Subject: Driverless vehicle with a roller top for tote stations

Hello,

We fit out parts warehouses and need a driverless vehicle that follows magnetic floor tape, carries two plastic totes on a powered roller top and hands each one sideways to a roller conveyor. We expect to install about 60 a year.

A tote measures 600 x 400 mm and is handed over long side along its path. Each weighs up to 100 kg, so the payload is 200 kg. Stations stand on either side of the tape. Their edges are 425 mm from its centre line and their roller tops 670 mm above the floor, adjustable by 20 mm. Each tote must be free to leave to either side on its own, within 8 seconds of the vehicle standing still. Totes must stay aboard in curves and when power fails.

The tape is 30 mm wide, with curves down to 500 mm radius and ramps of 3 degrees. We want 20 m/min or more on the straights, never over 30, forwards and backwards, and stops within 10 mm of the mark. One charge must last 8 hours, with the vehicle moving about half the time. Our wall chargers are 24 V, and we allow 600 W of travel and roller motors per vehicle.

Lay-bys limit the length to 2 m, and a goods lift limits the empty vehicle to 300 kg. The floor is dry concrete, 5 to 40 °C. People share the aisles, so ISO 3691-4 applies. Our workshop must be able to lift the conveyor top off, because the driving part may get other jobs later.

The vehicles will be built by a general machinery firm. It machines, moulds plastics and rubber, casts, prints, cuts and folds sheet, welds and paints, and has suppliers for forgings, extrusions, gears, springs, plating and electronics.

Regards,
Project engineering

The designer's answer:

**What the route asks**

1. I size at the limits: 300 kg empty plus 200 kg, so 4905 N. The ramp takes 4905 x sin 3° = 257 N and rolling at 2 % takes 98 N, 355 N in all.

**A tractor under a table**

2. One welded chassis would have fewer parts, but the top must come off. So a hull 420 mm wide, its top 293 mm above the floor, drives, and a table on four castors carries. Two 18 mm pins on the hull pass through sockets in the table's end rails. Polyurethane rings above and below give 10 mm each way, so each body stands on its own castors.

3. The table frame is welded S235 box section. The centre beam takes half of each bay's load, 1000 N in all. When both totes leave by the same side, most of that comes on the middle of one 25.4 mm wide top rail: at most 1000 x 1174 / 4 = 294 N m, or 127 MPa before the posts below help.

**Two swivelling drive units**

4. A single pair of driven wheels amidships could take the curve, but it would fill the place where batteries slide out best. It would also swing the nose about 90 mm further out at 500 mm radius. I use two units 749 mm apart, both on the tape. The tightest curve turns each by asin(374.5 / 500) = 48.5°. A switch halts the vehicle beyond 60°, and a dowel ends the swivel at 90°.

5. The difference between a unit's two wheel speeds steers it, so no steering motor is needed. At 500 mm radius the outer wheel runs 1.29 times as fast as the unit's centre, so the vehicle slows to 21 m/min there.

**Grip before torque**

6. Each 120 W gear motor gives 9 N m at 100 rpm. A 20:30 chain makes that about 12 N m at a 130 mm wheel, and 27.2 m/min. The ramp needs 355 / 4 x 0.065 = 5.8 N m.

7. Grip is the tighter limit. Two 375 N springs plus about 45 kg of units press the wheels down with 1190 N. At a friction of 0.4 that holds 476 N against 355 N. A unit that droops by 12 mm at the ramp's foot costs about 65 N of that.

8. The springs lift the hull with 750 N, or 1100 N at full bump, and hull and batteries weigh only about 1020 N. Four corner buffers therefore lend it 600 N of the table's weight, which keeps it on its castors on a level floor.

9. A hollow C45 column, 40 mm across, turns and slides in two dry bushes with the spring in its bore. It travels 13 mm each way; the ramp's top edge asks for about 12 mm up, and its foot for about 12 mm down. A 16 mm pin lets the unit rock by 4°. The fixed 20 mm axle sees 770 x 52 / 785 = 51 MPa with a unit's full-bump load on one wheel; a sideways skid adds 0.4 x 770 x 65 / 785 = 26 MPa.

**Roller bays**

10. A belt as short as this, reversed at every hand-over, is hard to keep straight. Each bay gets six bought steel rollers, 48 mm across, joined by 08B chains in two rows. A pitch of 120.65 mm with 15 teeth gives 34 links, an even number, and keeps at least four rollers under a tote while it is aboard.

11. One 60 W gear motor per bay gives 5.5 N m at the rollers. Rolling at 5 % and starting in half a second ask about 2.1 N m. At 75 rpm a tote moves at 11.3 m/min. A spring brake of 0.2 N m on each motor's rotor holds the rollers with 0.2 x 40 = 8 N m when they rest or the power fails.

**Keeping totes aboard**

12. Fixed guides stand 48 mm above the rollers at the ends of each bay. On the open sides four plates rise 60 mm, to 55 mm above the rollers, pushed by self-locking actuators. They need no power to stay up.

13. Each plate is 6.35 mm thick, and its tail is forked to clear a docking sensor's lead. Rollers at peak torque push a tote against it with 458 N. At the fork that gives 34 N m on 161 mm³, or 212 MPa. S235 would leave almost nothing, so the plate is S355.

**Energy and stopping**

14. Two 12 V 55 Ah lead batteries hold 1320 Wh. Four fifths of that over 8 hours is 132 W; I estimate 100 W. A lighter lithium pack would fit, but the hull needs the weight against its springs. The pack slides out through the right side, under the table.

15. Two contactors in series cut the power after an emergency stop. An obstacle ahead only takes away the traction enable, so a hand-over can finish. Laden and downhill, the brakes leave 476 + 98 - 257 = 317 N. That is 162 mm from full speed, or 204 mm at the ramp's foot with 65 N less grip, plus 45 mm of reaction, inside a 300 mm stop zone. The 0.1 s behind those 45 mm has to be measured.

16. Each drive motor's 9 mm lead rolls as a U in a pan above the wheels, so that swivelling doesn't kink it.

**Making 60 a year**

- Hull, skins, decks, rails and panels: laser-cut steel, folded where needed and powder coated. No press tool pays at this volume. Thin sheet gets clinch nuts and tubes get rivet nuts, since neither holds a thread.
- Table frame: sawn tube, drilled in jigs, welded.
- Lid, side hatches and electrical tray: 5052 aluminium.
- Columns, pins, hubs and axles: turned. The swivel gears are hobbed, and the unit frames reamed in line after welding.
- Treads: TPU moulded over the steel hubs and keyed through twelve holes in the rim.
- Gate guides and encoder pinions: acetal, which runs dry.
- Bought: rollers, castors, motors, actuators, chains, bearings, bushes, batteries, drivers, sensors and switchgear.

**Assembly and service**

1. Weld and coat the hull, table frame and unit frames.
2. Fit bumpers, sensors and castors to the hull.
3. Fit sleeves and encoders to the decks, raise each unit into its sleeve, then add gear, spring and bridge.
4. Fit switchgear, screen, lid and corner buffers.
5. Build each roller bay loose and bolt it to the table. Add guides, gates, castors and the electrical tray.
6. Lower the table over the pins, bolt it, join one plug and close the panels.
7. Slide in the battery pack.

Side hatches reach the traction drivers and the two screws that free a unit. These screws lie only 1 mm above the drivers' tops, so they need a ball-ended key, held at a slight tilt. To remove the table, take off the end panels, two bolts and the plug, then lift.

**Check against the brief**

- Payload 200 kg: to be tested. If the table rocks onto two diagonal castors, each carries (200 + 137 - 61) / 2 = 138 kg of its 180. While both totes leave by the same side, with the load up to 67 mm ahead of the castors' middle, one can see 138 x (1 + 67 / 512) = 156 kg at a standstill. Scanners for the flanks can add up to 14 kg to the table, which makes that 164 kg. Castors rated for 150 kg would fall 14 kg short, and a bigger wheel would cost side clearance at the stations.
- Totes 600 x 400: met. There are 662 mm between gates and at least 461 mm between guides.
- Station height: met, with roller tops at 672 mm and adjustable stations.
- Station edges at 425 mm: to be tested. A table castor turned outwards reaches furthest, 408 mm from the centre line, which leaves 17 mm for errors in following the tape.
- Hand-over in 8 s: 2 s for the gate and 4 s for up to 756 mm of travel; to be tested. Each bay has its own motor and two gates, so each tote can leave alone to either side.
- Totes aboard in curves and without power: met with the gates up, as a curve presses a tote outwards with only 100 x 0.35² / 0.5 = 25 N. With a gate down only the roller motors' spring brakes hold a tote. They hold 8 / 0.024 = 333 N, where a 100 kg tote pulls with 51 N even on a slope of 3°. Still to be tested are a tote that hits a raised gate at full speed, and a power failure while a gate is down. If only the plate gives, at about 210 N/mm, the hit means some 860 N and 400 MPa at the fork, too much for S355, so it needs a thicker plate or a softer stop.
- Curve of 500 mm: met at 48.5°.
- Ramp of 3°: to be tested, since it rests on a friction of 0.4. The ramp's top edge asks for about 12 mm of upward travel and a unit has 13; with 10 the hull's castors would lift there for a moment. At full bump 1.5 mm stays free between column and spring bridge, and 1.6 mm between stop dowel and lid. The coupling's rings are squeezed by about 8 mm at the ramp's edges, so they are 20 mm thick and rated for 10 mm; rings of 12 mm would be rated for only 6. At the top edge they pull one end of the hull up with about 360 N while its corner buffers go slack, so its castors lift even so; softer rings or more play must be worked out.
- Speed: met both ways, 27.2 m/min on the straights against 20 to 30.
- Stops within 10 mm: to be tested.
- 8 hours: to be tested, also at 5 °C, where lead batteries hold less.
- 5 to 40 °C: not shown; the motor drivers' heat under the closed lid at 40 °C is still to be calculated.
- 24 V and 600 W: met, 4 x 120 + 2 x 60.
- Length: met, 1763 mm.
- Mass: table, hull with batteries and drive units come to an estimated 137 + 104 + 45 = 286 kg; to be weighed.
- ISO 3691-4: not yet met, and to be assessed once the flanks are put right. Nothing watches the flanks, so the vehicle never moves sideways. In curves its sides still swing out and can hit someone, so safety scanners must cover both flanks and halt it; their fields, also beside stations, have to be worked out. The infrared sensors at nose and tail have no stated performance level, where the standard asks for PL d; they must prove it or be replaced by scanners. The nose's stop button stands proud, like the two on the table, even if a knock halts the vehicle now and then. In a pocket like the key switch's it would sit 30 mm down, out of the way of knocks but poor for the palm.
- Removable top: met. Without the table's 600 N only about 270 N stays on the hull's castors, so any other top must load the hull too.

I have yet to work the flanks' scanners, the gates' thicker plate or softer stop and the coupling's softer rings or greater play into the model that follows. They hold up its release, and the scanners' weight has to fit into the 14 kg left below the goods lift's limit.

design.py (build123d, millimetres) builds the pieces and their assembly, and ends with product, the parts list, where each made piece names the folder of its shop programs. Its other words: bodies: what moves as one, the first standing still; joins: how the copies of a body hold; joints: a tree, each at 0 in the pose drawn; stops: copies that meet at the end of a range; couples: gears, screws, belts and cables; rolls: how it runs on the floor; springs: their two ends; cables: drawn only; order: each copy with the way it comes from, and how far; show: about six seconds of the product at work; along: threaded on before the wire is fixed; carries: the load of its use; yearly: how many are made in a year; spec: the ratings, loads, sizes and flows of such a product; drives: what moves each axis; tools: tool points with their payload. Part 1 of 5:

FILE: design.py
"""Twin-bay roller-top guided vehicle for 200 kg of boxes: a tape-following tractor under a table with two roller bays."""

import math
from types import SimpleNamespace

from build123d import *


# Sheet gauges and stock sections
PANEL_T, SKIN_T, BODY_T, PLATE_T, HEAVY_T = 1.52, 1.9, 3.04, 4.76, 6.35
TUBE, TUBE_WIDE, TUBE_SLIM, TUBE_R = 38.1, 50.8, 25.4, 3
WALL = 2
CLEAR = {3: 3.4, 4: 4.5, 5: 5.5, 6: 6.6, 8: 9, 10: 11}  # clearance holes by thread
LOOSE = {4: 5.2, 6: 7.5}  # the same, where the threads stand in a weldment
PITCH = {3: 0.5, 4: 0.7, 5: 0.8, 6: 1, 8: 1.25, 10: 1.5}
CLINCH = {3: SimpleNamespace(hole=4.2, d=6.3, h=1.5), 4: SimpleNamespace(hole=5.4, d=7.9, h=2), 6: SimpleNamespace(hole=8.7, d=11, h=4)}  # self-clinching nuts
RIVET_NUT = {4: SimpleNamespace(hole=6, d=9, h=1, neck=4.7, thread=(5.5, 10)), 6: SimpleNamespace(hole=9, d=13, h=1.5, neck=7.2, thread=(7.5, 14))}
SEAT_TIGHT = 0.02  # bearing seats, N7
GROMMET, GROMMET_SMALL = 25, 12  # holes for cable grommets
EDGE_BREAK = 0.3  # on the cut edges of what is too long for the tumbler

# Castors
BIG_CASTOR = SimpleNamespace(d=100, w=32, h=122, plate=(100, 85, 3), holes=(80, 60), bolt=8, off=38, hub=44, axle=10, t=2.5, race=64, rh=10)
SMALL_CASTOR = SimpleNamespace(d=60, w=22, h=84, plate=(64, 64, 2), holes=(48, 48), bolt=6, off=24, hub=27, axle=6, t=2, race=40, rh=8)
CASTOR_X, CASTOR_Y = 512, 320
PAD_L, PAD_W, PAD_T = 108, 92, 7.94

# Table frame
TABLE_X, TABLE_Y, DECK_Z = 625, 370, 600  # half length, half width, top of the deck
FOOT_Z = BIG_CASTOR.h + PAD_T
LOW_Z = 318  # underside of the lower rails
FRAME_Z = DECK_Z - SKIN_T
INNER_X, INNER_Y = TABLE_X - TUBE, TABLE_Y - TUBE_WIDE  # between the legs
SILL_Z, LINTEL_Z = LOW_Z + TUBE, FRAME_Z - TUBE  # the cabinet's openings
SHORT_LEG_X = 403
FOOT_BAR_L = INNER_X - SHORT_LEG_X - TUBE / 2
FOOT_BAR_X = INNER_X - FOOT_BAR_L / 2
END_RAIL_X, SIDE_RAIL_Y = TABLE_X - TUBE / 2, TABLE_Y - TUBE_WIDE / 2
SLOT_X, SLOT_Y = (38, 110), 328  # chain slots in the deck
DECK_HOLE_AT, DECK_HOLE = (-247, -333), 8
TRAY_X, TRAY_Y, TRAY_Z = 375, 345, LOW_Z - RIVET_NUT[4].h
TRAY_SCREWS = [(x, s * 333) for x in (-330, 0, 330) for s in (-1, 1)]

# Panels and door
GAP = 1.5
PANEL_Z, PANEL_H = (SILL_Z + LINTEL_Z) / 2, LINTEL_Z - SILL_Z - 2 * GAP
DOOR_X = 195  # half width
END_PANEL_X, END_PANEL_Y = TABLE_X + PANEL_T, 335  # the end panels lap over the legs
STRIP_W, PANEL_SCREW_Z = 24, 88
STRIP_X = (235, INNER_X - STRIP_W / 2)
STRIP_Y = INNER_Y - STRIP_W / 2
LOCK_X, LOCK_BARREL, LOCK_FLAT, LOCK_CAM, LOCK_LAP = 136, 19, 16, 40, 10
HINGE_X, HINGE_Z, HINGE_L, HINGE_T, KNUCKLE = -DOOR_X - GAP, (-60, 56), 50, 2, 6
HINGE_HOLES = [(11, -17), (17, 0), (11, 17)]
BUTTON_HOLE, CONTACT_DEPTH = 22.3, 45  # 22 mm control stations, IEC 60947-5-1
RED_AT, GREEN_AT, STOP_AT = (-269, 411), (-207, 411), (268, 449)  # y, z
DOCK_OFFSET, DOCK_D, DOCK_L = 33, 18, 28  # M18 docking sensor with a short body, from the middle of its bay

# Chains, ISO 606
CHAIN_08B = SimpleNamespace(p=12.7, roller=8.51, b1=7.75, b2=11.3, pin=4.45, wide=17, h=11.81, waist=9.4, plate=1.55, tooth=7.2)
CHAIN_06B = SimpleNamespace(p=9.525, roller=6.35, b1=5.72, b2=8.53, pin=3.28, wide=13.5, h=8.26, waist=8.26, plate=1.05, tooth=5.3)

# Roller bays
ROLLERS, ROLLER_PITCH, ROLLER_Z = 6, 9.5 * CHAIN_08B.p, 648
ROLLER_Y = [(k - (ROLLERS - 1) / 2) * ROLLER_PITCH for k in range(ROLLERS)]
ROLLER_D, ROLLER_WALL, ROLLER_TEETH, LOOP_LINKS = 48, 1.5, 15, 34
RAIL_IN, RAIL_OUT, RAIL_Y = 30 + BODY_T, 586, 345  # the rails' faces toward the rollers; half length
SHAFT_L, SHAFT_D, SHAFT_TAP = RAIL_OUT - RAIL_IN, 15, 18  # its plain ends are bolted to the rails' faces
ROLLER_GAP = 3
HEAD_D, HEAD_L, HEAD_ROWS, CAP_L, SPIGOT_L = 47, 40, (8, 28), 12, 10
ROLLER_L = SHAFT_L - 2 * ROLLER_GAP - HEAD_L - CAP_L
HEAD_X = RAIL_IN + ROLLER_GAP
FOOT_IN, FOOT_OUT, FOOT_Y = 14, 606, (-2 * ROLLER_PITCH, 0, 2 * ROLLER_PITCH)  # the rails' screws
FEED_LINKS, FEED_C, FEED_SLANT = 42, 13.5 * CHAIN_08B.p, 18  # chain from the motor to the first roller
FEED_Y = ROLLER_Y[0] + FEED_C * math.sin(math.radians(FEED_SLANT))
FEED_Z = ROLLER_Z - FEED_C * math.cos(math.radians(FEED_SLANT))
GUARD_Y, GUARD_Z, GUARD_PILLAR, GUARD_SCREWS = (-85, 53), (-53, 111), 50, [(-72, -38), (38, 62)]  # from the motor's axis

# Guides and chain cover
GUIDE_Z, GUIDE_H, GUIDE_LIP = 720, 118.5, 34
GUIDE_FRONT, GUIDE_REAR, GUIDE_END, GUIDE_BEVEL = 56, 70, 39, 48
GUIDE_SCREW_X, COVER_SCREW_X, COVER_SCREW_Y, GUIDE_STUD_Y = 603, 64, 272, -70
COVER_REAR, COVER_END, COVER_FRONT = -84, 78, 108
CENTRE_GUIDE_X = (-90, -25)
WINDOW_AT, WINDOW_SIZE = (4, 221), (52, 68)
LEAD_AT = (8, 302)
PHOTOCELL_X, PHOTOCELL_Y, PHOTOCELL_HOLES = (-78, 88), 312, 20
MID_SENSOR_AT, EDGE_SENSOR_AT = (12, -112), (95, -338)

# Stop gates
GATE_X, GATE_W, GATE_T, GATE_Z, GATE_LIFT, GATE_R = 330, 100, HEAVY_T, (385, 667), 60, 16
FORK_W, FORK_Z = 76, 470  # the gate's tail is forked round the docking sensor
POST_Y, POST_W, POST_STEM, POST_HEAD_Z = TABLE_Y - TUBE_SLIM, 144, 36, 438  # the post's inner face
GATE_Y = POST_Y - 7.2  # the gate's outer face
SLIDE_W, SLIDE_H, SLIDE_Z, SLIDE_LAP, SLIDE_PLAY = 26, 23, (445, 595), 6, 0.5
SLIDE_SCREW_X, SLIDE_SCREW_Z = 61, (460, 548)
COLLAR_SCREW = (60, 358)
ACTUATOR_Y, ACTUATOR_Z, ACTUATOR_L, EYE_W, EYE_D = 310, 372, 145, 16, 8

# Tractor body
HULL_Y, HULL_BOTTOM, HULL_TOP = 210, 34, 293
HULL_IN = HULL_Y - BODY_T
BROW_X, CHIN_X, CHIN_Z, LEDGE_X, LEDGE_Z = 740, 898, 176, 948, 88
TAIL_X, TAIL_LEDGE_X, TAIL_LEDGE_Z = -690, -740, 104
LID_X = 574
UNDER_LID = HULL_TOP - SKIN_T
ARCHES, ARCH_Z = ((-490, -216), (256, 560)), 137
NOTCH_X = (592, 715)
BAY_X, BAY_FLOOR, BAY_TOP = (-130, 172), 42, 278
LASHING_AT, LASHING_D = (-655, 86), 22
SLOPE = math.degrees(math.atan2(HULL_TOP - CHIN_Z, CHIN_X - BROW_X))
SLOPE_PLANE = Plane(((BROW_X + CHIN_X) / 2, 0, (HULL_TOP + CHIN_Z) / 2), (0, 1, 0), (math.sin(math.radians(SLOPE)), 0, math.cos(math.radians(SLOPE))))
SCREEN, SCREEN_CUT, SCREEN_PLATE, SCREEN_HATCH = (202, 148), (192, 138), (340, 186), (290, 150)  # 7 inch panel cut-out 192 x 138
SCREEN_SCREWS = [(u, v) for u in (-155, 0, 155) for v in (-85, 85)]
POCKET_AT, POCKET_SIZE, POCKET_DEPTH = (693, 164), (74, 72), 66
LAMP_AT, LAMP_D = (784, 115), 58
LENS_THREAD = 16
BEACON_X, BEACON_STEM = 662, 12
OBSTACLE, OBSTACLE_SCREW = (43, 80, 48), (10, 33)
BUMPER_L, BUMPER_Z, BUMPER_SCREWS = 388, 60, (-150, 0, 150)
NOSE_CASTOR, TAIL_CASTOR, SHELF_W = (658, 165), (-600, 148), 84
BEAM_X = (545, 635)
LID_SCREWS = [(x, s * 100) for x in (-560, BAY_X[0] - 22, BAY_X[1] + 22, 560) for s in (-1, 1)]
LOOM_Y, LOOM_Z, LANE = (118, 151, 184), 269, 4.4  # cable ways through the bulkheads, on the left above the batteries, and their leads' pitch
NOSE_WALL_X, NOSE_LOOM_Z, TUB_X, TUB_LAP = 620, 265, 722, 10  # a wall and a sunk floor close the nose round its board
SWITCHGEAR_FLOOR, FLOOR_WAY, SUPPLY_WAY = 108, (-668, 0), -188  # likewise the tail round its switchgear
LINK_AT, LINK_CUT, LINK_WINDOW = (325, -120), (24, 64), (70, 140)
HATCH, HATCH_COVER, HATCH_SCREWS, HATCH_Z = (356, 110), (396, 118), (376, 90), 212  # in the tail, over the switchgear
SIDE_HATCH, SIDE_COVER, SIDE_SCREWS, SIDE_HATCH_Z = (220, 68), (256, 88), (238, 60), 244  # in both sides, over each drive unit's deck
CHARGE_AT, RELEASE_AT, SOUNDER_Y = (-130, 133), (130, 133), 72  # y and z on the tail
PIN_D, PIN_PLAY, PIN_BASE, SOCKET_D, BUFFER_D, BUFFER_H = 18, 2, 32, 25, 32, 20  # coupling
CORNER_AT, CORNER_D, CORNER_STUD, LUG_W = (560, 170), 25, 10, 30  # buffers between hull and table
LUG_Z = LOW_Z + TUBE_R - PLATE_T

# Batteries
BATTERY, BATTERY_X, BATTERY_Y = (229, 138, 200), 36, 58
TIE_X, POLE, BATTERY_PLAY, FUSE_HOLDER = 125, (85, 40), 2.5, (44, 60, 20)
GLIDE, GLIDE_X = (25, 410, 1), (-70, 152)
PACK_X, PACK_Y, PACK_Z = (-98, 170), (-195, 205.5), BAY_FLOOR + GLIDE[2] + BODY_T  # the batteries' tray and its top
PACK_BOLTS, PACK_PLAY = [(GLIDE_X[1], -150), (GLIDE_X[1], -182)], 2
HANDLE_AT, HANDLE, HAND_SLOT, FUSE_AT = (128, -112), (80, 144), (66, 26), (16, 110)
PLUG_AT, PLUG, PLUG_NOSE = (-12, -172), (48, 37, 16), 15  # the mouth of the half on the tray

# Drive units
UNIT_X = {"front": 412, "rear": -337}
WHEEL_D, WHEEL_W, WHEEL_Y, WHEEL_FACE_D = 130, 40, 125, 100  # WHEEL_Y is the inner face
AXLE_Z, AXLE_BAR, AXLE_TAP = WHEEL_D / 2, 20.637, 26
RIM_D, RIM_W, DISH_D, DISH = 114, 32, 84, 8
BOSS_D, BOSS_L, HUB_LIP, HUB_LIP_D = 76, 8, 3, 41
HUB_SCREWS, HUB_PCD, END_PLAY = 6, 64, 0.3
TREAD_KEYS, TREAD_KEY_D = 12, 4  # holes through the rim that the tread fills
WHEEL_BEARING = SimpleNamespace(bore=20, ring=28.6, d=47, w=14)  # 6204-2RS
WHEEL_TEETH, MOTOR_TEETH, DRIVE_LINKS, SPROCKET_HUB, SPROCKET_PILOT = 30, 20, 44, 6, 2
CHAIN_Y = WHEEL_Y - BOSS_L - CHAIN_06B.tooth / 2
BEARING_Y = (WHEEL_Y - BOSS_L + SPROCKET_PILOT + END_PLAY, WHEEL_Y + WHEEL_W - DISH - HUB_LIP - WHEEL_BEARING.w)
AXLE_L = 2 * (BEARING_Y[1] + WHEEL_BEARING.w) - 1
SPACER_D, WASHER_D, WASHER_T = 27, 28, 4
AXLE_TUBE = (28.575, 3)
FRAME_X, FRAME_Y, FRAME_BOTTOM, FRAME_TOP = 132, 93, 32, 122
MOTOR_SQUARE, MOTOR_HOLES, MOTOR_BOSS, MOTOR_SHAFT, MOTOR_SHAFT_L, MOTOR_KEY = 80, 66.5, 34, 15, 42, 5  # 80 mm gearhead
GEARHEAD_L, MOTOR_L, BRAKE_L, MOTOR_Z, TENSION = 52, 62, 36, 78, 6
GUIDE_BUSH, GUIDE_BUSH_PLAY = (6.2, 9), 0.35
LEVER_AT, LEVER_L, LEVER_LIFT = (18, 0, -GEARHEAD_L - MOTOR_L - BRAKE_L - 8), 60, 30  # the brake's hand release
LEVER_SWITCH, LEVER_SWITCH_Y, PLUNGER_R = (10, 12, 32), 13, 18  # it reads the lever at rest
ROCK_Z, ROCK, ROCK_PIN, ROCK_BUSH = 100, 4, 16, (18, 20)
ROCK_HEAD, ROCK_SCREW_Y = (34, 3), 12.5
BUMP, DROOP, SWIVEL, SWIVEL_LIMIT, TURN_R = 13, 13, 90, 60, 500  # the swivel's stops, the angle at which its switch halts the vehicle, and the tightest curve
STEER = math.degrees(math.asin((UNIT_X["front"] - UNIT_X["rear"]) / 2 / TURN_R))
COLUMN_HEAD, COLUMN_FLATS, COLUMN_D, COLUMN_SPIGOT, COLUMN_BORE = 50, 44, 40, 35, 26
COLUMN_Z, SHOULDER_Z, SPRING_Z, GEAR_Z = 84, 132, 118, 226.5
CHEEK_X = COLUMN_FLATS / 2 + 0.5
SLEEVE_D, SLEEVE_BUSH, FLANGE_D, FLANGE_T, FLANGE_PCD = 56, (44, 20), 88, 10, 72
UNIT_DECK_Z, UNIT_DECK_X, UNIT_LEAD, ENCODER_LEAD_X = 205, 130, (80, 124), -140
MODULE, GEAR_TEETH, PINION_TEETH, BACKLASH = 1.5, 60, 40, 0.15
GEAR_W, GEAR_HUB, GEAR_HUB_L, DOG = 8, 84, 11, (4, 3)
DOWEL_R, DOWEL, DOWEL_TIGHT, DOWEL_PLAY = 32, (12, 50), 0.03, 1
PINION_Z, PINION_W, PINION_HUB, PINION_HUB_L = 209, 28, 22, 8
ENCODER_X, ENCODER_PCD, ENCODER_SHAFT = -MODULE * (GEAR_TEETH + PINION_TEETH) / 2, 28, 6
VANE_R, VANE_RING, VANE_PCD, VANE_TAP = 27, 18, 29, 10
LIMIT_SWITCH, LIMIT_HOLES = (12, 32, 8), [(0, 1), (0, 10)]
BRIDGE_Z, BRIDGE_W, BRIDGE_LEG, BRIDGE_FOOT, BRIDGE_SCREWS, KEY_HOLE = 260, 100, 56, 98, (60, 168), 8
THRUST = SimpleNamespace(bore=10, d=24, h=9)  # 51100
SEAT_T, SEAT_PILOT, SEAT_PIN, SEAT_LEAD = 4, (16, 10), 15, 0.8
SPRING_D, SPRING_WIRE, SPRING_COILS, SPRING_FREE = 25, 4, 21, 157  # 375 N as fitted
SPRING_L = BRIDGE_Z - THRUST.h - SEAT_T - SPRING_Z
TAPE_SENSOR, TAPE_Z, TAPE_SCREW, BRACKET_SCREW = (20, 160, 28), 25, 40, (116, 24)
LEAD_CLIP_Y, LEAD_CLIP_ARM, MOTOR_LEAD = 86, 11, 9
JUNCTION, JUNCTION_X = (50, 70, 32), 75
GLAND = SimpleNamespace(d=18, x=70, z=23, bend=26, angle=60)  # an elbow for two leads on each side of the junction box
WHEEL_GUARD, GUARD_RIM, GUARD_STAND, GUARD_STUDS = 342, 22, 12, (248, 140)  # across its flats
LOOP_CLIP, LOOP_DROP = (42, 121), 20  # where each motor's lead is held under the deck
LOOP_X, LOOP_R = -81, 33  # how far its loop reaches, and the radius at which it rolls

# Electrics
DRIVER, DRIVER_HOLES, DRIVER_Y = (120, 76, 34), 108, 152
BOARD, STANDOFF = (160, 90, 1.6), 10
BOARD_HOLES = [(u, s * v) for u, v in ((-75, 40), (0, 16), (75, 40)) for s in (-1, 1)]
PLUG_ROW, PLUG_H = 36, 8  # the board's sockets
PLUGS = {"supply": (-62, -PLUG_ROW), **{f"output {k + 1}": (9 * k - 51, -PLUG_ROW) for k in range(4)}, **{f"CAN {k + 1}": (14 * k - 11, -PLUG_ROW) for k in range(3)},
         **{f"serial {k + 1}": (14 * k + 31, -PLUG_ROW) for k in range(3)}, **{f"input {k + 1}": (11 * (k - 6), PLUG_ROW) for k in range(13)},
         **{f"position {k + 1}": (11 * k - 63, 17) for k in range(4)}}
TRACTOR_BOARD_AT, TABLE_BOARD_AT = (812, 0, 45), (-220, -150)  # under the screen plate, and under the closed part of the deck
DIN_X, DIN_Z, DIN_SCREWS, DIN_H = -BEAM_X[0], 210, 150, 7.5  # 35 mm top-hat rail, EN 60715
DIN_DEVICES = {"Main fuse": (27, 96, 76), "Contactor": (45, 85, 101), "Precharge relay": (18, 90, 90), "Precharge resistor": (18, 90, 60), "Terminal block": (72, 80, 60),
               "DC converter": (53, 90, 55), "Safety relay": (68, 100, 120)}  # width, height, depth
DIN_ORDER = ["Main fuse", "Contactor", "Contactor", "Precharge relay", "Precharge resistor", "Terminal block", "DC converter", "Safety relay"]  # from the right
FUSE, FIRST_CONTACTOR, SECOND_CONTACTOR, PRECHARGE, RESISTOR, TERMINALS, CONVERTER, RELAY = range(len(DIN_ORDER))
DIN_PITCH = [DIN_DEVICES[name][0] + 0.5 for name in DIN_ORDER]
DIN_L = sum(DIN_PITCH)
DIN_ROW = [(name, sum(DIN_PITCH[:k]) + (DIN_PITCH[k] - DIN_L) / 2) for k, name in enumerate(DIN_ORDER)]
TRAY_DRIVER_AT = (200, 80)
RFID, RFID_HOLES = (70, 70, 50), 54

UP, DOWN, FORE, AFT, LEFT, RIGHT = (0, 0, 1), (0, 0, -1), (1, 0, 0), (-1, 0, 0), (0, 1, 0), (0, -1, 0)
ON_BASE, HANGING = (Align.CENTER, Align.CENTER, Align.MIN), (Align.CENTER, Align.CENTER, Align.MAX)
BOTH = (-1, 1)


# Shapes that several pieces share

def at(point, z=UP, x=None):
    """A place with its z axis along z."""
    return Plane(point, x or (LEFT if z[0] else FORE), z).location


def corners(a, b):
    return [(i * a / 2, j * b / 2) for i in BOTH for j in BOTH]


def ring_of(pcd, count, start=0):
    return [(pcd / 2 * math.cos(a), pcd / 2 * math.sin(a)) for a in (math.radians(start + 360 * k / count) for k in range(count))]


def box_section(w, h, wall):
    with BuildSketch() as section:
        RectangleRounded(w, h, TUBE_R)
        if TUBE_R > wall:
            RectangleRounded(w - 2 * wall, h - 2 * wall, TUBE_R - wall, mode=Mode.SUBTRACT)
        else:
            Rectangle(w - 2 * wall, h - 2 * wall, mode=Mode.SUBTRACT)
    return section.sketch


def outline(*points):
    with BuildSketch() as face:
        with BuildLine():
            Polyline(*points, close=True)
        make_face()
    return face.sketch if face.face().normal_at().Z > 0 else Sketch([-face.face()])


def discs(d, points):
    with BuildSketch() as holes:
        with Locations(*points):
            Circle(d / 2)
    return holes.sketch


def folded(line, t):
    """Section of folded sheet. line runs along one face, the metal lies on its left; bends have an inside radius of t."""
    near = [Vector(p) for p in line]
    runs = [(b - a).normalized() for a, b in zip(near, near[1:])]
    lefts = [Vector(-r.Y, r.X) for r in runs]
    far = [p + (m + n) * (t / (1 + m.dot(n))) for p, m, n in zip(near, lefts[:1] + lefts, lefts + lefts[-1:])]
    with BuildSketch() as section:
        add(outline(*near, *far[::-1]))
        for p, q, a, b in zip(near[1:], far[1:], runs, runs[1:]):
            outside, inside = (p, q) if a.cross(b).Z > 0 else (q, p)
            fillet(section.vertices().sort_by_distance(inside)[0], t)
            fillet(section.vertices().sort_by_distance(outside)[0], 2 * t)
    return section.sketch


def pan(plan, depths, t):
    """Sheet with its top at z = 0 and a wall folded down from each edge of plan (anticlockwise) that has a depth."""
    count, relief, seam = len(plan), t, 0.2
    tips = [Vector(p) for p in plan]
    runs = [(tips[(k + 1) % count] - tips[k]).normalized() for k in range(count)]
    lefts = [Vector(-r.Y, r.X) for r in runs]
    insets = [2 * t * bool(d) for d in depths]
    turns = [runs[k - 1].cross(runs[k]).Z for k in range(count)]
    flat = [tips[k] + (runs[k] * insets[k - 1] - runs[k - 1] * insets[k]) / turns[k] for k in range(count)]
    boxed = [bool(depths[k - 1] and depths[k]) for k in range(count)]
    with BuildPart() as sheet:
        with BuildSketch():
            add(outline(*flat))
            for k in range(count):
                if boxed[k]:
                    with Locations(flat[k]):
                        Circle(relief, mode=Mode.SUBTRACT)  # corner relief
        extrude(amount=-t)
        for k in (k for k in range(count) if depths[k]):
            ends = (k, (k + 1) % count)
            bend = [(flat[e] - tips[k]).dot(runs[k]) + way * relief * boxed[e] for e, way in zip(ends, (1, -1))]
            mitre = [t * turns[e] / (1 + runs[e - 1].dot(runs[e])) + seam for e in ends]
            wall = [(tips[e] - tips[k]).dot(runs[k]) + way * m if boxed[e] else b for e, way, m, b in zip(ends, (1, -1), mitre, bend)]
            across = Plane(tips[k], lefts[k], runs[k])
            with BuildSketch(across.offset(bend[0])):
                with Locations((2 * t, -2 * t)):
                    Circle(2 * t)
                    Circle(t, mode=Mode.SUBTRACT)
                    Rectangle(2 * t, 2 * t, align=(Align.MAX, Align.MIN), mode=Mode.INTERSECT)
            extrude(amount=bend[1] - bend[0])
            with BuildSketch(across.offset(wall[0])):
                with Locations((0, -2 * t)):
                    Rectangle(t, depths[k] - 2 * t, align=(Align.MIN, Align.MAX))
            extrude(amount=wall[1] - wall[0])
    return sheet.part


def break_edges(sheet, t, edge, dress=chamfer):
    """Breaks a sheet's cut edges on both faces; with no edge it stays as the laser leaves it. Holes for screws and clinch nuts stay square."""
    sides = {}
    for face in sheet.faces():
        for rim in face.edges():
            sides.setdefault(rim, []).append(face)
    sharp = [rim for rim, faces in sides.items() if faces[0].normal_at(rim @ 0.5).dot(faces[-1].normal_at(rim @ 0.5)) < 0.5]
    if edge:
        dress([rim for rim in sharp if (rim.radius > 10 if rim.is_closed else rim.length > 2 * t or rim.geom_type == GeomType.CIRCLE)], edge)


def turned(*points):
    """Half section (radius, z) of a round piece, to revolve about z."""
    return Plane.XZ * outline(*points)


def pitch_radius(chain, teeth):
    return chain.p / 2 / math.sin(math.pi / teeth)


def tip_radius(chain, teeth):
    return round(pitch_radius(chain, teeth) + 0.19 * chain.p, 1)


def tooth_row(chain, teeth, z):
    """Half section of a row of teeth about z, narrowed toward the tips, from the lower side round to the upper."""
    tip, half, side = tip_radius(chain, teeth), chain.tooth / 2, round(0.13 * chain.p, 1)
    root = round(tip - chain.p / 2, 1)
    return [(root, z - half), (tip, z - half + side), (tip, z + half - side), (root, z + half)]


def tooth_gap(chain, teeth):
    """ISO 606 gap on +x: seat and flank radius, and the floor, the seat's end, the flank's centre and the flank's end."""
    seat, flank = 0.505 * chain.roller, 0.12 * chain.roller * (teeth + 2)
    half, p = math.radians(70 - 45 / teeth), pitch_radius(chain, teeth)
    out = Vector(-math.cos(half), math.sin(half))
    centre = Vector(p, 0) + out * (seat + flank)
    far = tip_radius(chain, teeth) + 0.3
    turn = math.atan2(centre.Y, centre.X) - math.acos((centre.length ** 2 + far ** 2 - flank ** 2) / (2 * centre.length * far))
    return SimpleNamespace(seat=seat, flank=flank, floor=Vector(p - seat, 0), end=Vector(p, 0) + out * seat, centre=centre, tip=Vector(far * math.cos(turn), far * math.sin(turn)))


def tooth_gaps(chain, teeth):
    g = tooth_gap(chain, teeth)
    on = g.centre + ((g.end + g.tip) / 2 - g.centre).normalized() * g.flank
    low = lambda p: Vector(p.X, -p.Y)
    with BuildSketch() as gap:
        with BuildLine():
            ThreePointArc(g.end, g.floor, low(g.end))
            ThreePointArc(low(g.end), low(on), low(g.tip))
            Polyline(low(g.tip), low(g.tip) + Vector(1, 0), g.tip + Vector(1, 0), g.tip)
            ThreePointArc(g.tip, on, g.end)
        make_face()
    with BuildSketch() as gaps:
        with PolarLocations(0, teeth):
            add(gap.sketch)
    return gaps.sketch


def chain_centres(chain, links, n1, n2):
    r1, r2, c = pitch_radius(chain, n1), pitch_radius(chain, n2), chain.p * links / 4
    for _ in range(20):
        a = math.asin((r1 - r2) / c)
        c = (links - n1 * (0.5 + a / math.pi) - n2 * (0.5 - a / math.pi)) * chain.p / 2 / math.cos(a)
    return c


def chain_pins(chain, links, n1, n2):
    """The pins of a loop round a sprocket at the origin and one on +x, clockwise from the top of the first."""
    r1, r2, c = pitch_radius(chain, n1), pitch_radius(chain, n2), chain_centres(chain, links, n1, n2)
    a = math.asin((r1 - r2) / c)
    run, wrap = c * math.cos(a) / chain.p, n2 * (0.5 - a / math.pi)
    pins = []
    for s in range(links):
        if s < run:
            pins.append(Vector(r1 * math.sin(a), r1 * math.cos(a)) + Vector(math.cos(a), -math.sin(a)) * s * chain.p)
        elif s < run + wrap:
            pins.append(Vector(c, 0) + Vector(0, r2).rotate(Axis.Z, -math.degrees(a) - (s - run) * 360 / n2))
        elif s < 2 * run + wrap:
            pins.append(Vector(c + r2 * math.sin(a), -r2 * math.cos(a)) - Vector(math.cos(a), math.sin(a)) * (s - run - wrap) * chain.p)
        else:
            pins.append(Vector(0, -r1).rotate(Axis.Z, math.degrees(a) - (s - 2 * run - wrap) * 360 / n1))
    return pins


def involute(teeth):
    """Outline of a spur gear, 20 degrees, with a tooth on +x."""
    pitch, pressure = MODULE * teeth / 2, math.radians(20)
    base, root, tip = pitch * math.cos(pressure), pitch - 1.25 * MODULE, pitch + MODULE
    inv = lambda r: math.tan(math.acos(min(base / r, 1))) - math.acos(min(base / r, 1))
    half = lambda r: (math.pi * MODULE / 2 - BACKLASH) / 2 / pitch + inv(pitch) - inv(r)
    polar = lambda r, a: (r * math.cos(a), r * math.sin(a))
    with BuildSketch() as gear:
        with BuildLine():
            for k in range(teeth):
                a, step = 2 * math.pi * k / teeth, 2 * math.pi / teeth
                for s in BOTH:
                    ThreePointArc(*[polar(r, a + s * half(r)) for r in (root, pitch, tip)])
                ThreePointArc(polar(tip, a - half(tip)), polar(tip, a), polar(tip, a + half(tip)))
                ThreePointArc(polar(root, a + half(root)), polar(root, a + step / 2), polar(root, a + step - half(root)))
        make_face()
    return gear.sketch


DRIVE_C = chain_centres(CHAIN_06B, DRIVE_LINKS, WHEEL_TEETH, MOTOR_TEETH)
MOTOR_X = math.sqrt(DRIVE_C ** 2 - (MOTOR_Z - AXLE_Z) ** 2)


# Table frame

def upright(length):
    with BuildPart() as leg:
        extrude(box_section(TUBE, TUBE_WIDE, WALL), amount=length)
    return leg.part


def make_leg():
    with BuildPart() as leg:
        add(upright(FRAME_Z - FOOT_Z))
        chamfer(leg.edges().filter_by(Plane.XY), EDGE_BREAK)  # both sawn ends, inside and out
    return leg.part


def make_short_leg():
    return upright(LOW_Z - FOOT_Z)


def make_foot_bar():
    with BuildPart() as bar:
        extrude(Plane.YZ * box_section(TUBE, TUBE_WIDE, WALL), amount=FOOT_BAR_L / 2, both=True)
        extrude(discs(14, [(CASTOR_X - FOOT_BAR_X + s * BIG_CASTOR.holes[0] / 2, 0) for s in BOTH]), amount=-TUBE_WIDE, mode=Mode.SUBTRACT)  # vents, and room for the castor's bolts
    return bar.part


TRAY_NUTS = [(x, y + SIDE_RAIL_Y) for x, y in TRAY_SCREWS if y < 0]
COLLAR_NUTS = [(i * GATE_X + j * COLLAR_SCREW[0], TABLE_Y - TUBE_SLIM / 2 - COLLAR_SCREW[1]) for i in BOTH for j in BOTH]
OUTER_FOOT_NUTS, INNER_FOOT_NUTS = [(FOOT_OUT - END_RAIL_X, y) for y in FOOT_Y], [(s * FOOT_IN, y) for s in BOTH for y in FOOT_Y]


def make_lower_side_rail():
    with BuildPart() as rail:
        extrude(Plane.YZ * box_section(TUBE_WIDE, TUBE, WALL), amount=INNER_X, both=True)
        extrude(discs(RIVET_NUT[4].hole, TRAY_NUTS), amount=-TUBE, mode=Mode.SUBTRACT)  # for the tray
    return rail.part


def make_top_side_rail():
    with BuildPart() as rail:
        extrude(Plane.YZ * box_section(TUBE_SLIM, TUBE, WALL), amount=INNER_X, both=True)
        extrude(discs(RIVET_NUT[6].hole, COLLAR_NUTS), amount=TUBE, mode=Mode.SUBTRACT)  # for the gate collars
    return rail.part


def make_lower_end_rail():
    with BuildPart() as rail:
        extrude(Plane.XZ * box_section(TUBE, TUBE, WALL), amount=INNER_Y, both=True)
        Cylinder(SOCKET_D / 2, TUBE, mode=Mode.SUBTRACT)  # for the coupling socket
    return rail.part


def make_top_end_rail():
    with BuildPart() as rail:
        extrude(Plane.XZ * box_section(TUBE, TUBE, WALL), amount=INNER_Y, both=True)
        extrude(discs(RIVET_NUT[6].hole, OUTER_FOOT_NUTS), amount=TUBE, mode=Mode.SUBTRACT)  # for the outer roller rail
    return rail.part


def make_centre_beam():
    with BuildPart() as beam:
        extrude(Plane.XZ * box_section(TUBE_WIDE, TUBE, WALL), amount=TABLE_Y - TUBE_SLIM, both=True)
        extrude(discs(RIVET_NUT[6].hole, INNER_FOOT_NUTS), amount=TUBE, mode=Mode.SUBTRACT)  # for the inner roller rails
        extrude(discs(GROMMET, [(0, s * LEAD_AT[1]) for s in BOTH]), amount=TUBE, both=True, mode=Mode.SUBTRACT)  # ways for the sensor leads
    return beam.part


def make_castor_pad():
    with BuildPart() as pad:
        with BuildSketch():
            RectangleRounded(PAD_L, PAD_W, 4)
            add(discs(BIG_CASTOR.bolt, corners(*BIG_CASTOR.holes)), mode=Mode.SUBTRACT)  # M8, castor plate 80 x 60
        extrude(amount=PAD_T)
    return pad.part


def panel_strip(reach):
    with BuildPart() as strip:
        with BuildSketch():
            with Locations((STRIP_W / 2, 0)):
                Rectangle(STRIP_W / 2 + reach, LINTEL_Z - SILL_Z, align=(Align.MAX, Align.CENTER))
            add(discs(4, [(0, s * PANEL_SCREW_Z) for s in BOTH]), mode=Mode.SUBTRACT)  # M4
        extrude(amount=-PLATE_T)
    return strip.part


def make_panel_strip():
    return panel_strip(STRIP_W / 2)


def make_door_post():  # the door shuts on it, and the lock's cam turns behind it
    return panel_strip(STRIP_X[0] - LOCK_X - LOCK_CAM + LOCK_LAP)


EDGE_SENSOR_NUTS = [(s * EDGE_SENSOR_AT[0] + j * PHOTOCELL_HOLES / 2, s * EDGE_SENSOR_AT[1]) for s in BOTH for j in BOTH]


def make_deck(edge=EDGE_BREAK):
    heads = [(i * GATE_X + j * COLLAR_SCREW[0], s * COLLAR_SCREW[1]) for i in BOTH for j in BOTH for s in BOTH]
    heads += [(s * x, y) for s in BOTH for x in (FOOT_IN, FOOT_OUT) for y in FOOT_Y]
    with BuildPart() as deck:
        with BuildSketch():
            RectangleRounded(2 * TABLE_X, 2 * TABLE_Y, TUBE_R)
            with GridLocations(sum(SLOT_X), 0, 2, 1):
                RectangleRounded(SLOT_X[1] - SLOT_X[0], 2 * SLOT_Y, 6, mode=Mode.SUBTRACT)  # chain slots
            with GridLocations(2 * GATE_X, 2 * GATE_Y - GATE_T, 2, 2):
                RectangleRounded(GATE_W + 6, GATE_T + 5, 2, mode=Mode.SUBTRACT)
            add(discs(RIVET_NUT[6].d + 1.5, heads), mode=Mode.SUBTRACT)  # round the rivet nuts' heads
            add(discs(GROMMET - 7, [(0, s * LEAD_AT[1]) for s in BOTH]), mode=Mode.SUBTRACT)
            add(discs(CLINCH[3].hole, EDGE_SENSOR_NUTS), mode=Mode.SUBTRACT)
            add(discs(DECK_HOLE, [DECK_HOLE_AT]), mode=Mode.SUBTRACT)
        extrude(amount=-SKIN_T)
        break_edges(deck, SKIN_T, edge)
    return deck.part


def make_floor_end(edge=EDGE_BREAK):
    with BuildPart() as floor:
        with BuildSketch():
            Rectangle(INNER_X - TRAY_X - 1, 2 * INNER_Y, align=(Align.MAX, Align.CENTER))
        extrude(amount=SKIN_T)
        break_edges(floor, SKIN_T, edge)
    return floor.part


TRAY_BOARD_NUTS = [(TABLE_BOARD_AT[0] + u, TABLE_BOARD_AT[1] + v) for u, v in BOARD_HOLES]
TRAY_DRIVER_NUTS = [(i * TRAY_DRIVER_AT[0] + j * DRIVER_HOLES / 2, TRAY_DRIVER_AT[1]) for i in BOTH for j in BOTH]


def make_electrical_tray(edge=EDGE_BREAK):
    with BuildPart() as tray:
        with BuildSketch():
            RectangleRounded(2 * TRAY_X, 2 * TRAY_Y, 6)
            with Locations(LINK_AT):
                RectangleRounded(*LINK_WINDOW, 6, mode=Mode.SUBTRACT)  # the tractor's socket stands up through it
            for d, points in ((LOOSE[4], TRAY_SCREWS), (CLINCH[3].hole, TRAY_BOARD_NUTS), (CLINCH[4].hole, TRAY_DRIVER_NUTS)):
                add(discs(d, points), mode=Mode.SUBTRACT)
        extrude(amount=-BODY_T)
        break_edges(tray, BODY_T, edge)
    return tray.part


def make_roller_motor_plate():
    low = -MOTOR_SQUARE / 2 - 10
    with BuildPart() as plate:
        with BuildSketch():
            with Locations((GUARD_Y[0], low)):
                RectangleRounded(GUARD_Y[1] - GUARD_Y[0], FRAME_Z - FEED_Z + MOTOR_SQUARE / 2, 4, align=(Align.MIN, Align.MIN))
            SlotCenterToCenter(TENSION, MOTOR_BOSS + 1, rotation=90, mode=Mode.SUBTRACT)
            with GridLocations(MOTOR_HOLES, MOTOR_HOLES, 2, 2):
                SlotCenterToCenter(TENSION, CLEAR[6], rotation=90, mode=Mode.SUBTRACT)  # the motor slides to tension its chain
            add(discs(4, GUARD_SCREWS), mode=Mode.SUBTRACT)  # M4
        extrude(amount=PLATE_T)
    return plate.part


def make_chain_guard():  # it boxes the feed chain in, from the motor's plate up to the deck
    (y0, y1), (z0, z1), deep = GUARD_Y, GUARD_Z, GUARD_PILLAR
    with BuildPart() as guard:
        add(pan([(y0, z0), (y1, z0), (y1, z1), (y0, z1)], [deep, deep, 0, deep], PANEL_T))
        extrude(discs(CLEAR[4], GUARD_SCREWS), amount=-PANEL_T, mode=Mode.SUBTRACT)
    return guard.part


def make_buffer_lug():
    with BuildPart() as lug:
        with BuildSketch() as plate:
            Rectangle(INNER_X - CORNER_AT[0] + LUG_W / 2, LUG_W, align=(Align.MAX, Align.CENTER))
            fillet(plate.vertices().group_by(Axis.X)[0], 6)
        extrude(amount=PLATE_T)
    return lug.part


def make_coupling_socket():
    bore, out = (PIN_D + PIN_PLAY) / 2, SOCKET_D / 2 - 0.1
    with BuildPart() as socket:
        revolve(turned((bore, 1), (bore + 1, 0), (out, 0), (out, TUBE), (bore + 1, TUBE), (bore, TUBE - 1)))
    return socket.part


# Panels: the outer face lies on z = 0, y is up

def panel(x0, x1, screws, holes, edge):
    with BuildPart() as sheet:
        with BuildSketch():
            with Locations(((x0 + x1) / 2, 0)):
                RectangleRounded(x1 - x0, PANEL_H, 2)
            for d, points in [(LOOSE[4], [(x, s * PANEL_SCREW_Z) for x in screws for s in BOTH]), *holes]:
                if points:
                    add(discs(d, points), mode=Mode.SUBTRACT)
        extrude(amount=-PANEL_T)
        break_edges(sheet, PANEL_T, edge)
    return sheet.part


def hinge_screws(side):
    return [(HINGE_X + side * u, z + v) for z in HINGE_Z for u, v in HINGE_HOLES]


def make_front_side_panel(edge=EDGE_BREAK):
    return panel(DOOR_X + 2 * GAP, INNER_X - GAP, STRIP_X, [(DOCK_D + 0.5, [(GATE_X + DOCK_OFFSET, 0)])], edge)


def make_rear_side_panel(edge=EDGE_BREAK):
    return panel(GAP - INNER_X, -DOOR_X - 2 * GAP, [-x for x in STRIP_X], [(DOCK_D + 0.5, [(DOCK_OFFSET - GATE_X, 0)]), (CLINCH[3].hole, hinge_screws(-1))], edge)


def make_left_panel(edge=EDGE_BREAK):
    return panel(GAP - INNER_X, INNER_X - GAP, [s * x for x in STRIP_X for s in BOTH], [(DOCK_D + 0.5, [(s * GATE_X + DOCK_OFFSET, 0) for s in BOTH])], edge)


def make_button_panel(edge=EDGE_BREAK):
    return panel(-END_PANEL_Y, END_PANEL_Y, (-STRIP_Y, STRIP_Y), [(BUTTON_HOLE, [(y, z - PANEL_Z) for y, z in (RED_AT, GREEN_AT, STOP_AT)])], edge)


def make_back_panel(edge=EDGE_BREAK):
    return panel(-END_PANEL_Y, END_PANEL_Y, (-STRIP_Y, STRIP_Y), [(BUTTON_HOLE, [(STOP_AT[0], STOP_AT[1] - PANEL_Z)])], edge)


def make_door(edge=EDGE_BREAK):
    with BuildPart() as door:
        add(panel(-DOOR_X, DOOR_X, (), [(CLINCH[3].hole, hinge_screws(1))], edge))
        with BuildSketch():
            with Locations((LOCK_X, 0)):
                Circle(LOCK_BARREL / 2 + 0.15)  # cam lock cut-out, 19 with two flats 16 apart
                Rectangle(2 * LOCK_BARREL, LOCK_FLAT + 0.3, mode=Mode.INTERSECT)
        extrude(amount=-PANEL_T, mode=Mode.SUBTRACT)
    return door.part


# Roller bays: the rails stand on z = 0

RAIL_H = GUIDE_Z - SKIN_T - DECK_Z


def roller_rail(line, foot_x, top_x):
    with BuildPart() as rail:
        extrude(Plane.XZ * folded(line, BODY_T), amount=RAIL_Y, both=True)
        extrude(Plane.YZ * discs(CLEAR[8], [(y, ROLLER_Z - DECK_Z) for y in ROLLER_Y]), amount=2 * BODY_T, both=True, mode=Mode.SUBTRACT)  # for roller shafts with M8 ends
        extrude(discs(LOOSE[6], [(foot_x, y) for y in FOOT_Y]), amount=BODY_T, mode=Mode.SUBTRACT)
        extrude(Plane.XY.offset(RAIL_H) * discs(CLINCH[6].hole, [(top_x, s * COVER_SCREW_Y) for s in BOTH]), amount=-BODY_T, mode=Mode.SUBTRACT)
    return rail.part


def make_inner_rail(edge=EDGE_BREAK):  # a Z: its top flange roofs the chains
    with BuildPart() as rail:
        add(roller_rail([(3 - RAIL_IN, 0), (0, 0), (0, RAIL_H - BODY_T), (COVER_SCREW_X + 9 - RAIL_IN, RAIL_H - BODY_T)], FOOT_IN - RAIL_IN, COVER_SCREW_X - RAIL_IN))
        extrude(discs(GROMMET + 3, [(-RAIL_IN, s * LEAD_AT[1]) for s in BOTH]), amount=BODY_T, mode=Mode.SUBTRACT)  # round the grommets
        break_edges(rail, BODY_T, edge)
    return rail.part


def make_outer_rail(edge=EDGE_BREAK):  # a channel under the end guide
    flange, top = TABLE_X - 4 - RAIL_OUT, Plane.XY.offset(RAIL_H)
    with BuildPart() as rail:
        add(roller_rail([(flange, RAIL_H), (0, RAIL_H), (0, 0), (flange, 0)], FOOT_OUT - RAIL_OUT, GUIDE_SCREW_X - RAIL_OUT))
        extrude(top * discs(16, [(FOOT_OUT - RAIL_OUT, y) for y in FOOT_Y]), amount=-BODY_T, mode=Mode.SUBTRACT)  # access to the foot's screws
        extrude(top * discs(CLINCH[4].hole, [(GUIDE_SCREW_X - RAIL_OUT, GUIDE_STUD_Y)]), amount=-BODY_T, mode=Mode.SUBTRACT)
        break_edges(rail, BODY_T, edge)
    return rail.part


def tapped_rod(d, length, thread, depth, lead):
    """A bar with a lead-in and a tapped hole at each end."""
    core, drilled = (thread - PITCH[thread]) / 2, depth + 4 * PITCH[thread]
    end = [(0, drilled + 0.6 * core), (core, drilled), (core, depth), (thread / 2, depth), (thread / 2, 0), (d / 2 - lead, 0), (d / 2, lead)]
    with BuildPart() as rod:
        revolve(turned(*end, *[(r, length - z) for r, z in end[::-1]]))
    return rod.part


def sleeve(bore, d, length):
    with BuildPart() as ring:
        Cylinder(d / 2, length, align=ON_BASE)
        Cylinder(bore / 2, length, align=ON_BASE, mode=Mode.SUBTRACT)
    return ring.part


# Guides and chain cover: their tops lie on z = 0

def end_guide(width, holes, edge):
    plan = [(0, -TABLE_Y), (0, TABLE_Y), (-GUIDE_END, TABLE_Y), (-width, TABLE_Y - GUIDE_BEVEL), (-width, GUIDE_BEVEL - TABLE_Y), (-GUIDE_END, -TABLE_Y)]
    with BuildPart() as guide:
        add(pan(plan, [GUIDE_H, GUIDE_H, GUIDE_LIP, GUIDE_LIP, GUIDE_LIP, GUIDE_H], SKIN_T))
        for d, y in [(LOOSE[6], -COVER_SCREW_Y), (LOOSE[6], COVER_SCREW_Y), *holes]:
            extrude(discs(d, [(GUIDE_SCREW_X - TABLE_X, y)]), amount=-SKIN_T, mode=Mode.SUBTRACT)
        break_edges(guide, SKIN_T, edge, fillet)
    return guide.part


def make_front_guide(edge=EDGE_BREAK):
    return end_guide(GUIDE_FRONT, [(LOOSE[4], GUIDE_STUD_Y)], edge)


def make_rear_guide(edge=EDGE_BREAK):
    return end_guide(GUIDE_REAR, [], edge)


def photocell_screws(x, ys=(-PHOTOCELL_Y, PHOTOCELL_Y)):
    return [(x, y + s * PHOTOCELL_HOLES / 2) for y in ys for s in BOTH]


COVER_NUTS = [p for x in PHOTOCELL_X for p in photocell_screws(x)] + photocell_screws(MID_SENSOR_AT[0], MID_SENSOR_AT[1:])


def make_chain_cover(edge=EDGE_BREAK):
    plan = [(COVER_REAR, -TABLE_Y), (COVER_END, -TABLE_Y), (COVER_FRONT, GUIDE_BEVEL - TABLE_Y), (COVER_FRONT, TABLE_Y - GUIDE_BEVEL), (COVER_END, TABLE_Y), (COVER_REAR, TABLE_Y)]
    with BuildPart() as cover:
        add(pan(plan, [GUIDE_H, GUIDE_LIP, GUIDE_LIP, GUIDE_LIP, GUIDE_H, 0], SKIN_T))
        with BuildSketch():
            with Locations(*[(WINDOW_AT[0], s * WINDOW_AT[1]) for s in BOTH]):
                RectangleRounded(*WINDOW_SIZE, 2)
            add(discs(LOOSE[6], corners(2 * COVER_SCREW_X, 2 * COVER_SCREW_Y)))
            add(discs(GROMMET_SMALL, [(LEAD_AT[0], s * LEAD_AT[1]) for s in BOTH]))
            add(discs(CLINCH[3].hole, COVER_NUTS))
        extrude(amount=-SKIN_T, mode=Mode.SUBTRACT)
        break_edges(cover, SKIN_T, edge, fillet)
    return cover.part


def make_centre_guide(edge=EDGE_BREAK):
    with BuildPart() as guide:
        extrude(Plane.XZ * folded([(CENTRE_GUIDE_X[1], 0), (CENTRE_GUIDE_X[0], 0), (CENTRE_GUIDE_X[0], -GUIDE_LIP - SKIN_T)], SKIN_T), amount=TABLE_Y, both=True)
        extrude(discs(LOOSE[6], [(-COVER_SCREW_X, s * COVER_SCREW_Y) for s in BOTH]), amount=-SKIN_T, mode=Mode.SUBTRACT)
        extrude(discs(CLEAR[4], photocell_screws(PHOTOCELL_X[0])), amount=-SKIN_T, mode=Mode.SUBTRACT)
        break_edges(guide, SKIN_T, edge)
    return guide.part

# Stop gates: flat pieces have y up, measured from the floor

def make_gate():
    with BuildPart() as gate:
        with BuildSketch() as plate:
            with Locations((0, GATE_Z[0])):
                Rectangle(GATE_W, GATE_Z[1] - GATE_Z[0], align=(Align.CENTER, Align.MIN))
            fillet(plate.vertices().group_by(Axis.Y)[-1], GATE_R)
            with Locations((0, GATE_Z[0])):
                RectangleRounded(FORK_W, 2 * (FORK_Z - GATE_Z[0]), 4, mode=Mode.SUBTRACT)  # the tail fills the slides even when the gate is up
            fillet(plate.vertices().group_by(Axis.Y)[0], 3)
            add(discs(5, [(0, ACTUATOR_Z + ACTUATOR_L)]), mode=Mode.SUBTRACT)  # M5, for the actuator's rod
        extrude(amount=-GATE_T)
    return gate.part


def make_gate_post():
    half = [(POST_STEM / 2, SILL_Z), (POST_STEM / 2, POST_HEAD_Z), (POST_W / 2, POST_HEAD_Z), (POST_W / 2, LINTEL_Z)]
    with BuildPart() as post:
        with BuildSketch() as plate:
            add(outline(*half, *[(-x, z) for x, z in half[::-1]]))
            fillet(plate.vertices().group_by(Axis.Y)[1], 6)
            add(discs(6, [(s * SLIDE_SCREW_X, z) for s in BOTH for z in SLIDE_SCREW_Z]), mode=Mode.SUBTRACT)  # M6
            add(discs(5, [(0, ACTUATOR_Z)]), mode=Mode.SUBTRACT)  # M5
            add(discs(DOCK_D + 4, [(DOCK_OFFSET, PANEL_Z)]), mode=Mode.SUBTRACT)  # the docking sensor passes here
        extrude(amount=HEAVY_T)
    return post.part


SLIDE_GROOVE = (POST_Y - GATE_Y - SLIDE_PLAY, POST_Y - GATE_Y + GATE_T + SLIDE_PLAY)
SLIDE_SECTION = [(0, 0), (SLIDE_W, 0), (SLIDE_W, SLIDE_H), (0, SLIDE_H), (0, SLIDE_GROOVE[1]), (SLIDE_LAP + SLIDE_PLAY, SLIDE_GROOVE[1]), (SLIDE_LAP + SLIDE_PLAY, SLIDE_GROOVE[0]), (0, SLIDE_GROOVE[0])]


def gate_slide(hand):
    with BuildPart() as slide:
        extrude(outline(*[(hand * x, y) for x, y in SLIDE_SECTION]), amount=SLIDE_Z[1] - SLIDE_Z[0])
        holes = [(hand * (SLIDE_SCREW_X - GATE_W / 2 + SLIDE_LAP), z - SLIDE_Z[0]) for z in SLIDE_SCREW_Z]
        extrude(Plane.XZ * discs(LOOSE[6], holes), amount=SLIDE_H, both=True, mode=Mode.SUBTRACT)
    return slide.part


def make_right_gate_slide():
    return gate_slide(1)


def make_left_gate_slide():
    return gate_slide(-1)


def make_gate_collar():
    reach = COLLAR_SCREW[1] - GATE_Y + GATE_T / 2
    with BuildPart() as collar:
        with BuildSketch():
            with Locations((0, 10)):
                RectangleRounded(2 * COLLAR_SCREW[0] + 20, reach + 19, 4, align=(Align.CENTER, Align.MAX))
            RectangleRounded(GATE_W + 3, GATE_T + 2, 1, mode=Mode.SUBTRACT)
            add(discs(LOOSE[6], [(s * COLLAR_SCREW[0], -reach) for s in BOTH]), mode=Mode.SUBTRACT)
        extrude(amount=SKIN_T)
    return collar.part


def eye_stud(stand):
    end = stand + EYE_W + 0.4
    with BuildPart() as stud:
        revolve(turned((CLEAR[5] / 2, 0), (7, 0), (7, stand), (EYE_D / 2, stand), (EYE_D / 2, end - 0.3), (EYE_D / 2 - 0.3, end), (CLEAR[5] / 2, end)))
    return stud.part


ROD_STAND = GATE_Y - GATE_T - ACTUATOR_Y - EYE_W / 2 - 0.2
BASE_STAND = POST_Y - ACTUATOR_Y - EYE_W / 2 - 0.2


def make_rod_stud():
    return eye_stud(ROD_STAND)


def make_base_stud():
    return eye_stud(BASE_STAND)


# Tractor body

NOSE_LINE = [(LEDGE_X, HULL_BOTTOM), (LEDGE_X, LEDGE_Z), (CHIN_X, LEDGE_Z), (CHIN_X, CHIN_Z), (BROW_X, HULL_TOP)]
TAIL_LINE = [(TAIL_X, HULL_TOP), (TAIL_X, TAIL_LEDGE_Z), (TAIL_LEDGE_X, TAIL_LEDGE_Z), (TAIL_LEDGE_X, HULL_BOTTOM)]
SIDE_NUTS = [(x + u, SIDE_HATCH_Z + v) for x in UNIT_X.values() for u, v in corners(*SIDE_SCREWS)]


def hull_side(open_bay, edge):
    with BuildPart() as side:
        with BuildSketch() as plate:
            add(outline(*NOSE_LINE, *TAIL_LINE))
            fillet(plate.vertices(), 2 * SKIN_T)
            for (x0, x1), top, r in [(ARCHES[0], ARCH_Z, 12), (ARCHES[1], ARCH_Z, 12), (NOTCH_X, SMALL_CASTOR.h, 16)]:
                with Locations(((x0 + x1) / 2, 0)):
                    RectangleRounded(x1 - x0, 2 * top, r, mode=Mode.SUBTRACT)
            add(discs(BUTTON_HOLE, [LAMP_AT]), mode=Mode.SUBTRACT)
            add(discs(LASHING_D, [LASHING_AT]), mode=Mode.SUBTRACT)
            with Locations(*[(x, SIDE_HATCH_Z) for x in UNIT_X.values()]):
                RectangleRounded(*SIDE_HATCH, 10, mode=Mode.SUBTRACT)
            add(discs(CLINCH[4].hole, SIDE_NUTS), mode=Mode.SUBTRACT)
            if open_bay:
                with Locations((BAY_X[0], BAY_FLOOR)):
                    RectangleRounded(BAY_X[1] - BAY_X[0], BAY_TOP - BAY_FLOOR, 2, align=(Align.MIN, Align.MIN), mode=Mode.SUBTRACT)
        extrude(amount=BODY_T)
        break_edges(side, BODY_T, edge)
    return side.part


def make_right_side(edge=EDGE_BREAK):
    return hull_side(True, edge)


def make_left_side(edge=EDGE_BREAK):
    return hull_side(False, edge)


def ledge_nuts(wall_x, way):
    return [(wall_x + way * (OBSTACLE_SCREW[0] + 2), s * OBSTACLE_SCREW[1]) for s in BOTH]


def end_holes(wall_x, ledge_z, way):
    """What an obstacle sensor on the ledge, a safety edge below it and the coupling pin need."""
    ledge = Plane.XY.offset(ledge_z)
    with BuildPart() as holes:
        extrude(ledge * discs(CLINCH[4].hole, ledge_nuts(wall_x, way)), amount=-SKIN_T)
        extrude(ledge * discs(GROMMET_SMALL, [(wall_x + way * 24, 0)]), amount=-SKIN_T)
        front = Plane.YZ.offset(wall_x + way * (LEDGE_X - CHIN_X))
        extrude(front * discs(CLEAR[4], [(y, BUMPER_Z) for y in BUMPER_SCREWS]), amount=-way * SKIN_T)
        extrude(front * discs(10, [(-way * 100, BUMPER_Z)]), amount=-way * SKIN_T)  # the safety edge's lead
        extrude(Plane.XY.offset(HULL_TOP) * discs(PIN_BASE + 4, [(way * END_RAIL_X, 0)]), amount=-SKIN_T)
    return holes.part


def make_nose(edge=EDGE_BREAK):
    with BuildPart() as nose:
        extrude(Plane.XZ * folded([*NOSE_LINE, (LID_X + 2, HULL_TOP)], SKIN_T), amount=HULL_IN, both=True)
        add(end_holes(CHIN_X, LEDGE_Z, 1), mode=Mode.SUBTRACT)
        with BuildSketch(Plane.XY.offset(HULL_TOP)):
            with Locations(POCKET_AT):
                RectangleRounded(*POCKET_SIZE, 3)  # the key switch's pocket
            add(discs(BUTTON_HOLE, [(POCKET_AT[0], -POCKET_AT[1])]))  # the stop button stands proud
            add(discs(BEACON_STEM + 0.5, [(BEACON_X, 0)]))
        extrude(amount=-SKIN_T, mode=Mode.SUBTRACT)
        with BuildSketch(SLOPE_PLANE):
            RectangleRounded(*SCREEN_HATCH, 6)
            add(discs(CLINCH[4].hole, SCREEN_SCREWS))
        extrude(amount=-SKIN_T, mode=Mode.SUBTRACT)
        break_edges(nose, SKIN_T, edge)
    return nose.part


HATCH_NUTS = [(y, HATCH_Z + z) for y, z in corners(*HATCH_SCREWS)]


def make_tail(edge=EDGE_BREAK):
    with BuildPart() as tail:
        extrude(Plane.XZ * folded([(-LID_X - 2, HULL_TOP), *TAIL_LINE], SKIN_T), amount=HULL_IN, both=True)
        add(end_holes(TAIL_X, TAIL_LEDGE_Z, -1), mode=Mode.SUBTRACT)
        with BuildSketch(Plane.YZ.offset(TAIL_X)):  # hatch, charging socket and brake release
            with Locations((0, HATCH_Z)):
                RectangleRounded(*HATCH, 6)
            add(discs(CLINCH[4].hole, HATCH_NUTS))
            add(discs(BUTTON_HOLE, [CHARGE_AT, RELEASE_AT]))
        extrude(amount=SKIN_T, mode=Mode.SUBTRACT)
        break_edges(tail, SKIN_T, edge)
    return tail.part


def hatch_cover(size, screws, t, edge=0):
    with BuildPart() as cover:
        with BuildSketch():
            RectangleRounded(*size, 4)
            add(discs(LOOSE[4], corners(*screws)), mode=Mode.SUBTRACT)
        extrude(amount=t)
        break_edges(cover, t, edge)
    return cover.part


def make_tail_hatch(edge=EDGE_BREAK):
    return hatch_cover(HATCH_COVER, HATCH_SCREWS, PANEL_T, edge)


def make_side_hatch():  # behind it lie a motor driver, the unit's plugs and the swivel's head, in reach with the table in place
    return hatch_cover(SIDE_COVER, SIDE_SCREWS, SKIN_T)


def make_switch_pocket():  # upside down: its floor is on top
    a, b = (size / 2 + SKIN_T for size in POCKET_SIZE)
    with BuildPart() as pocket:
        add(pan([(-a, -b), (a, -b), (a, b), (-a, b)], [POCKET_DEPTH] * 4, SKIN_T))
        Cylinder(BUTTON_HOLE / 2, 2 * SKIN_T, mode=Mode.SUBTRACT)
    return pocket.part


def make_screen_plate(edge=EDGE_BREAK):
    with BuildPart() as plate:
        with BuildSketch():
            RectangleRounded(*SCREEN_PLATE, 2)
            RectangleRounded(*SCREEN_CUT, 1, mode=Mode.SUBTRACT)
            add(discs(CLEAR[4], SCREEN_SCREWS), mode=Mode.SUBTRACT)
        extrude(amount=SKIN_T)
        break_edges(plate, SKIN_T, edge)
    return plate.part


BULKHEAD_NUTS = [(x - BAY_X[1], y) for x, y in LID_SCREWS[4:6]]


def make_bulkhead(edge=EDGE_BREAK):  # its face toward the batteries lies on x = 0
    with BuildPart() as wall:
        extrude(Plane.XZ * folded([(32, UNDER_LID), (0, UNDER_LID), (0, HULL_BOTTOM)], BODY_T), amount=HULL_IN, both=True)
        extrude(Plane.YZ * discs(GROMMET, [(s * y, LOOM_Z) for s in BOTH for y in LOOM_Y]), amount=BODY_T, mode=Mode.SUBTRACT)
        extrude(Plane.XY.offset(UNDER_LID) * discs(CLINCH[4].hole, BULKHEAD_NUTS), amount=-BODY_T, mode=Mode.SUBTRACT)
        break_edges(wall, BODY_T, edge)
    return wall.part


PLUG_HOLES = [(PLUG[0] - 18, s * 9.5) for s in BOTH]
PLUG_SCREWS = [(PLUG_AT[0] + u, PLUG_AT[1] + v) for u, v in PLUG_HOLES]
TIE_RODS = [(BATTERY_X + s * TIE_X, BATTERY_Y) for s in BOTH]


def make_battery_floor(edge=EDGE_BREAK):
    with BuildPart() as floor:
        with BuildSketch():
            with Locations((BAY_X[0], 0)):
                Rectangle(BAY_X[1] - BAY_X[0], 2 * HULL_IN, align=(Align.MIN, Align.CENTER))
            add(discs(CLINCH[6].hole, PACK_BOLTS), mode=Mode.SUBTRACT)
        extrude(amount=-BODY_T)
        break_edges(floor, BODY_T, edge)
    return floor.part


def make_tray_guide(edge=EDGE_BREAK):  # its tapered end leads the tray in
    x, (near, far) = PACK_X[0] - PACK_PLAY, PACK_Y
    with BuildPart() as guide:
        extrude(outline((x - 12, near), (x - 6, near), (x, near + 30), (x, far), (x - 12, far)), amount=HEAVY_T)
        break_edges(guide, HEAVY_T, edge)
    return guide.part


def make_battery_tray(edge=EDGE_BREAK):  # it slides out of the right side with both blocks on it, wired and clamped
    with BuildPart() as tray:
        with BuildSketch() as plate:
            with Locations((PACK_X[0], PACK_Y[0])):
                Rectangle(PACK_X[1] - PACK_X[0], PACK_Y[1] - PACK_Y[0], align=(Align.MIN, Align.MIN))
            fillet(plate.vertices(), 6)
            for d, points in ((3, PLUG_SCREWS), (CLEAR[6], TIE_RODS), (LOOSE[6], PACK_BOLTS)):  # M3 for the plug
                add(discs(d, points), mode=Mode.SUBTRACT)
        extrude(amount=-BODY_T)
        break_edges(tray, BODY_T, edge)
    return tray.part
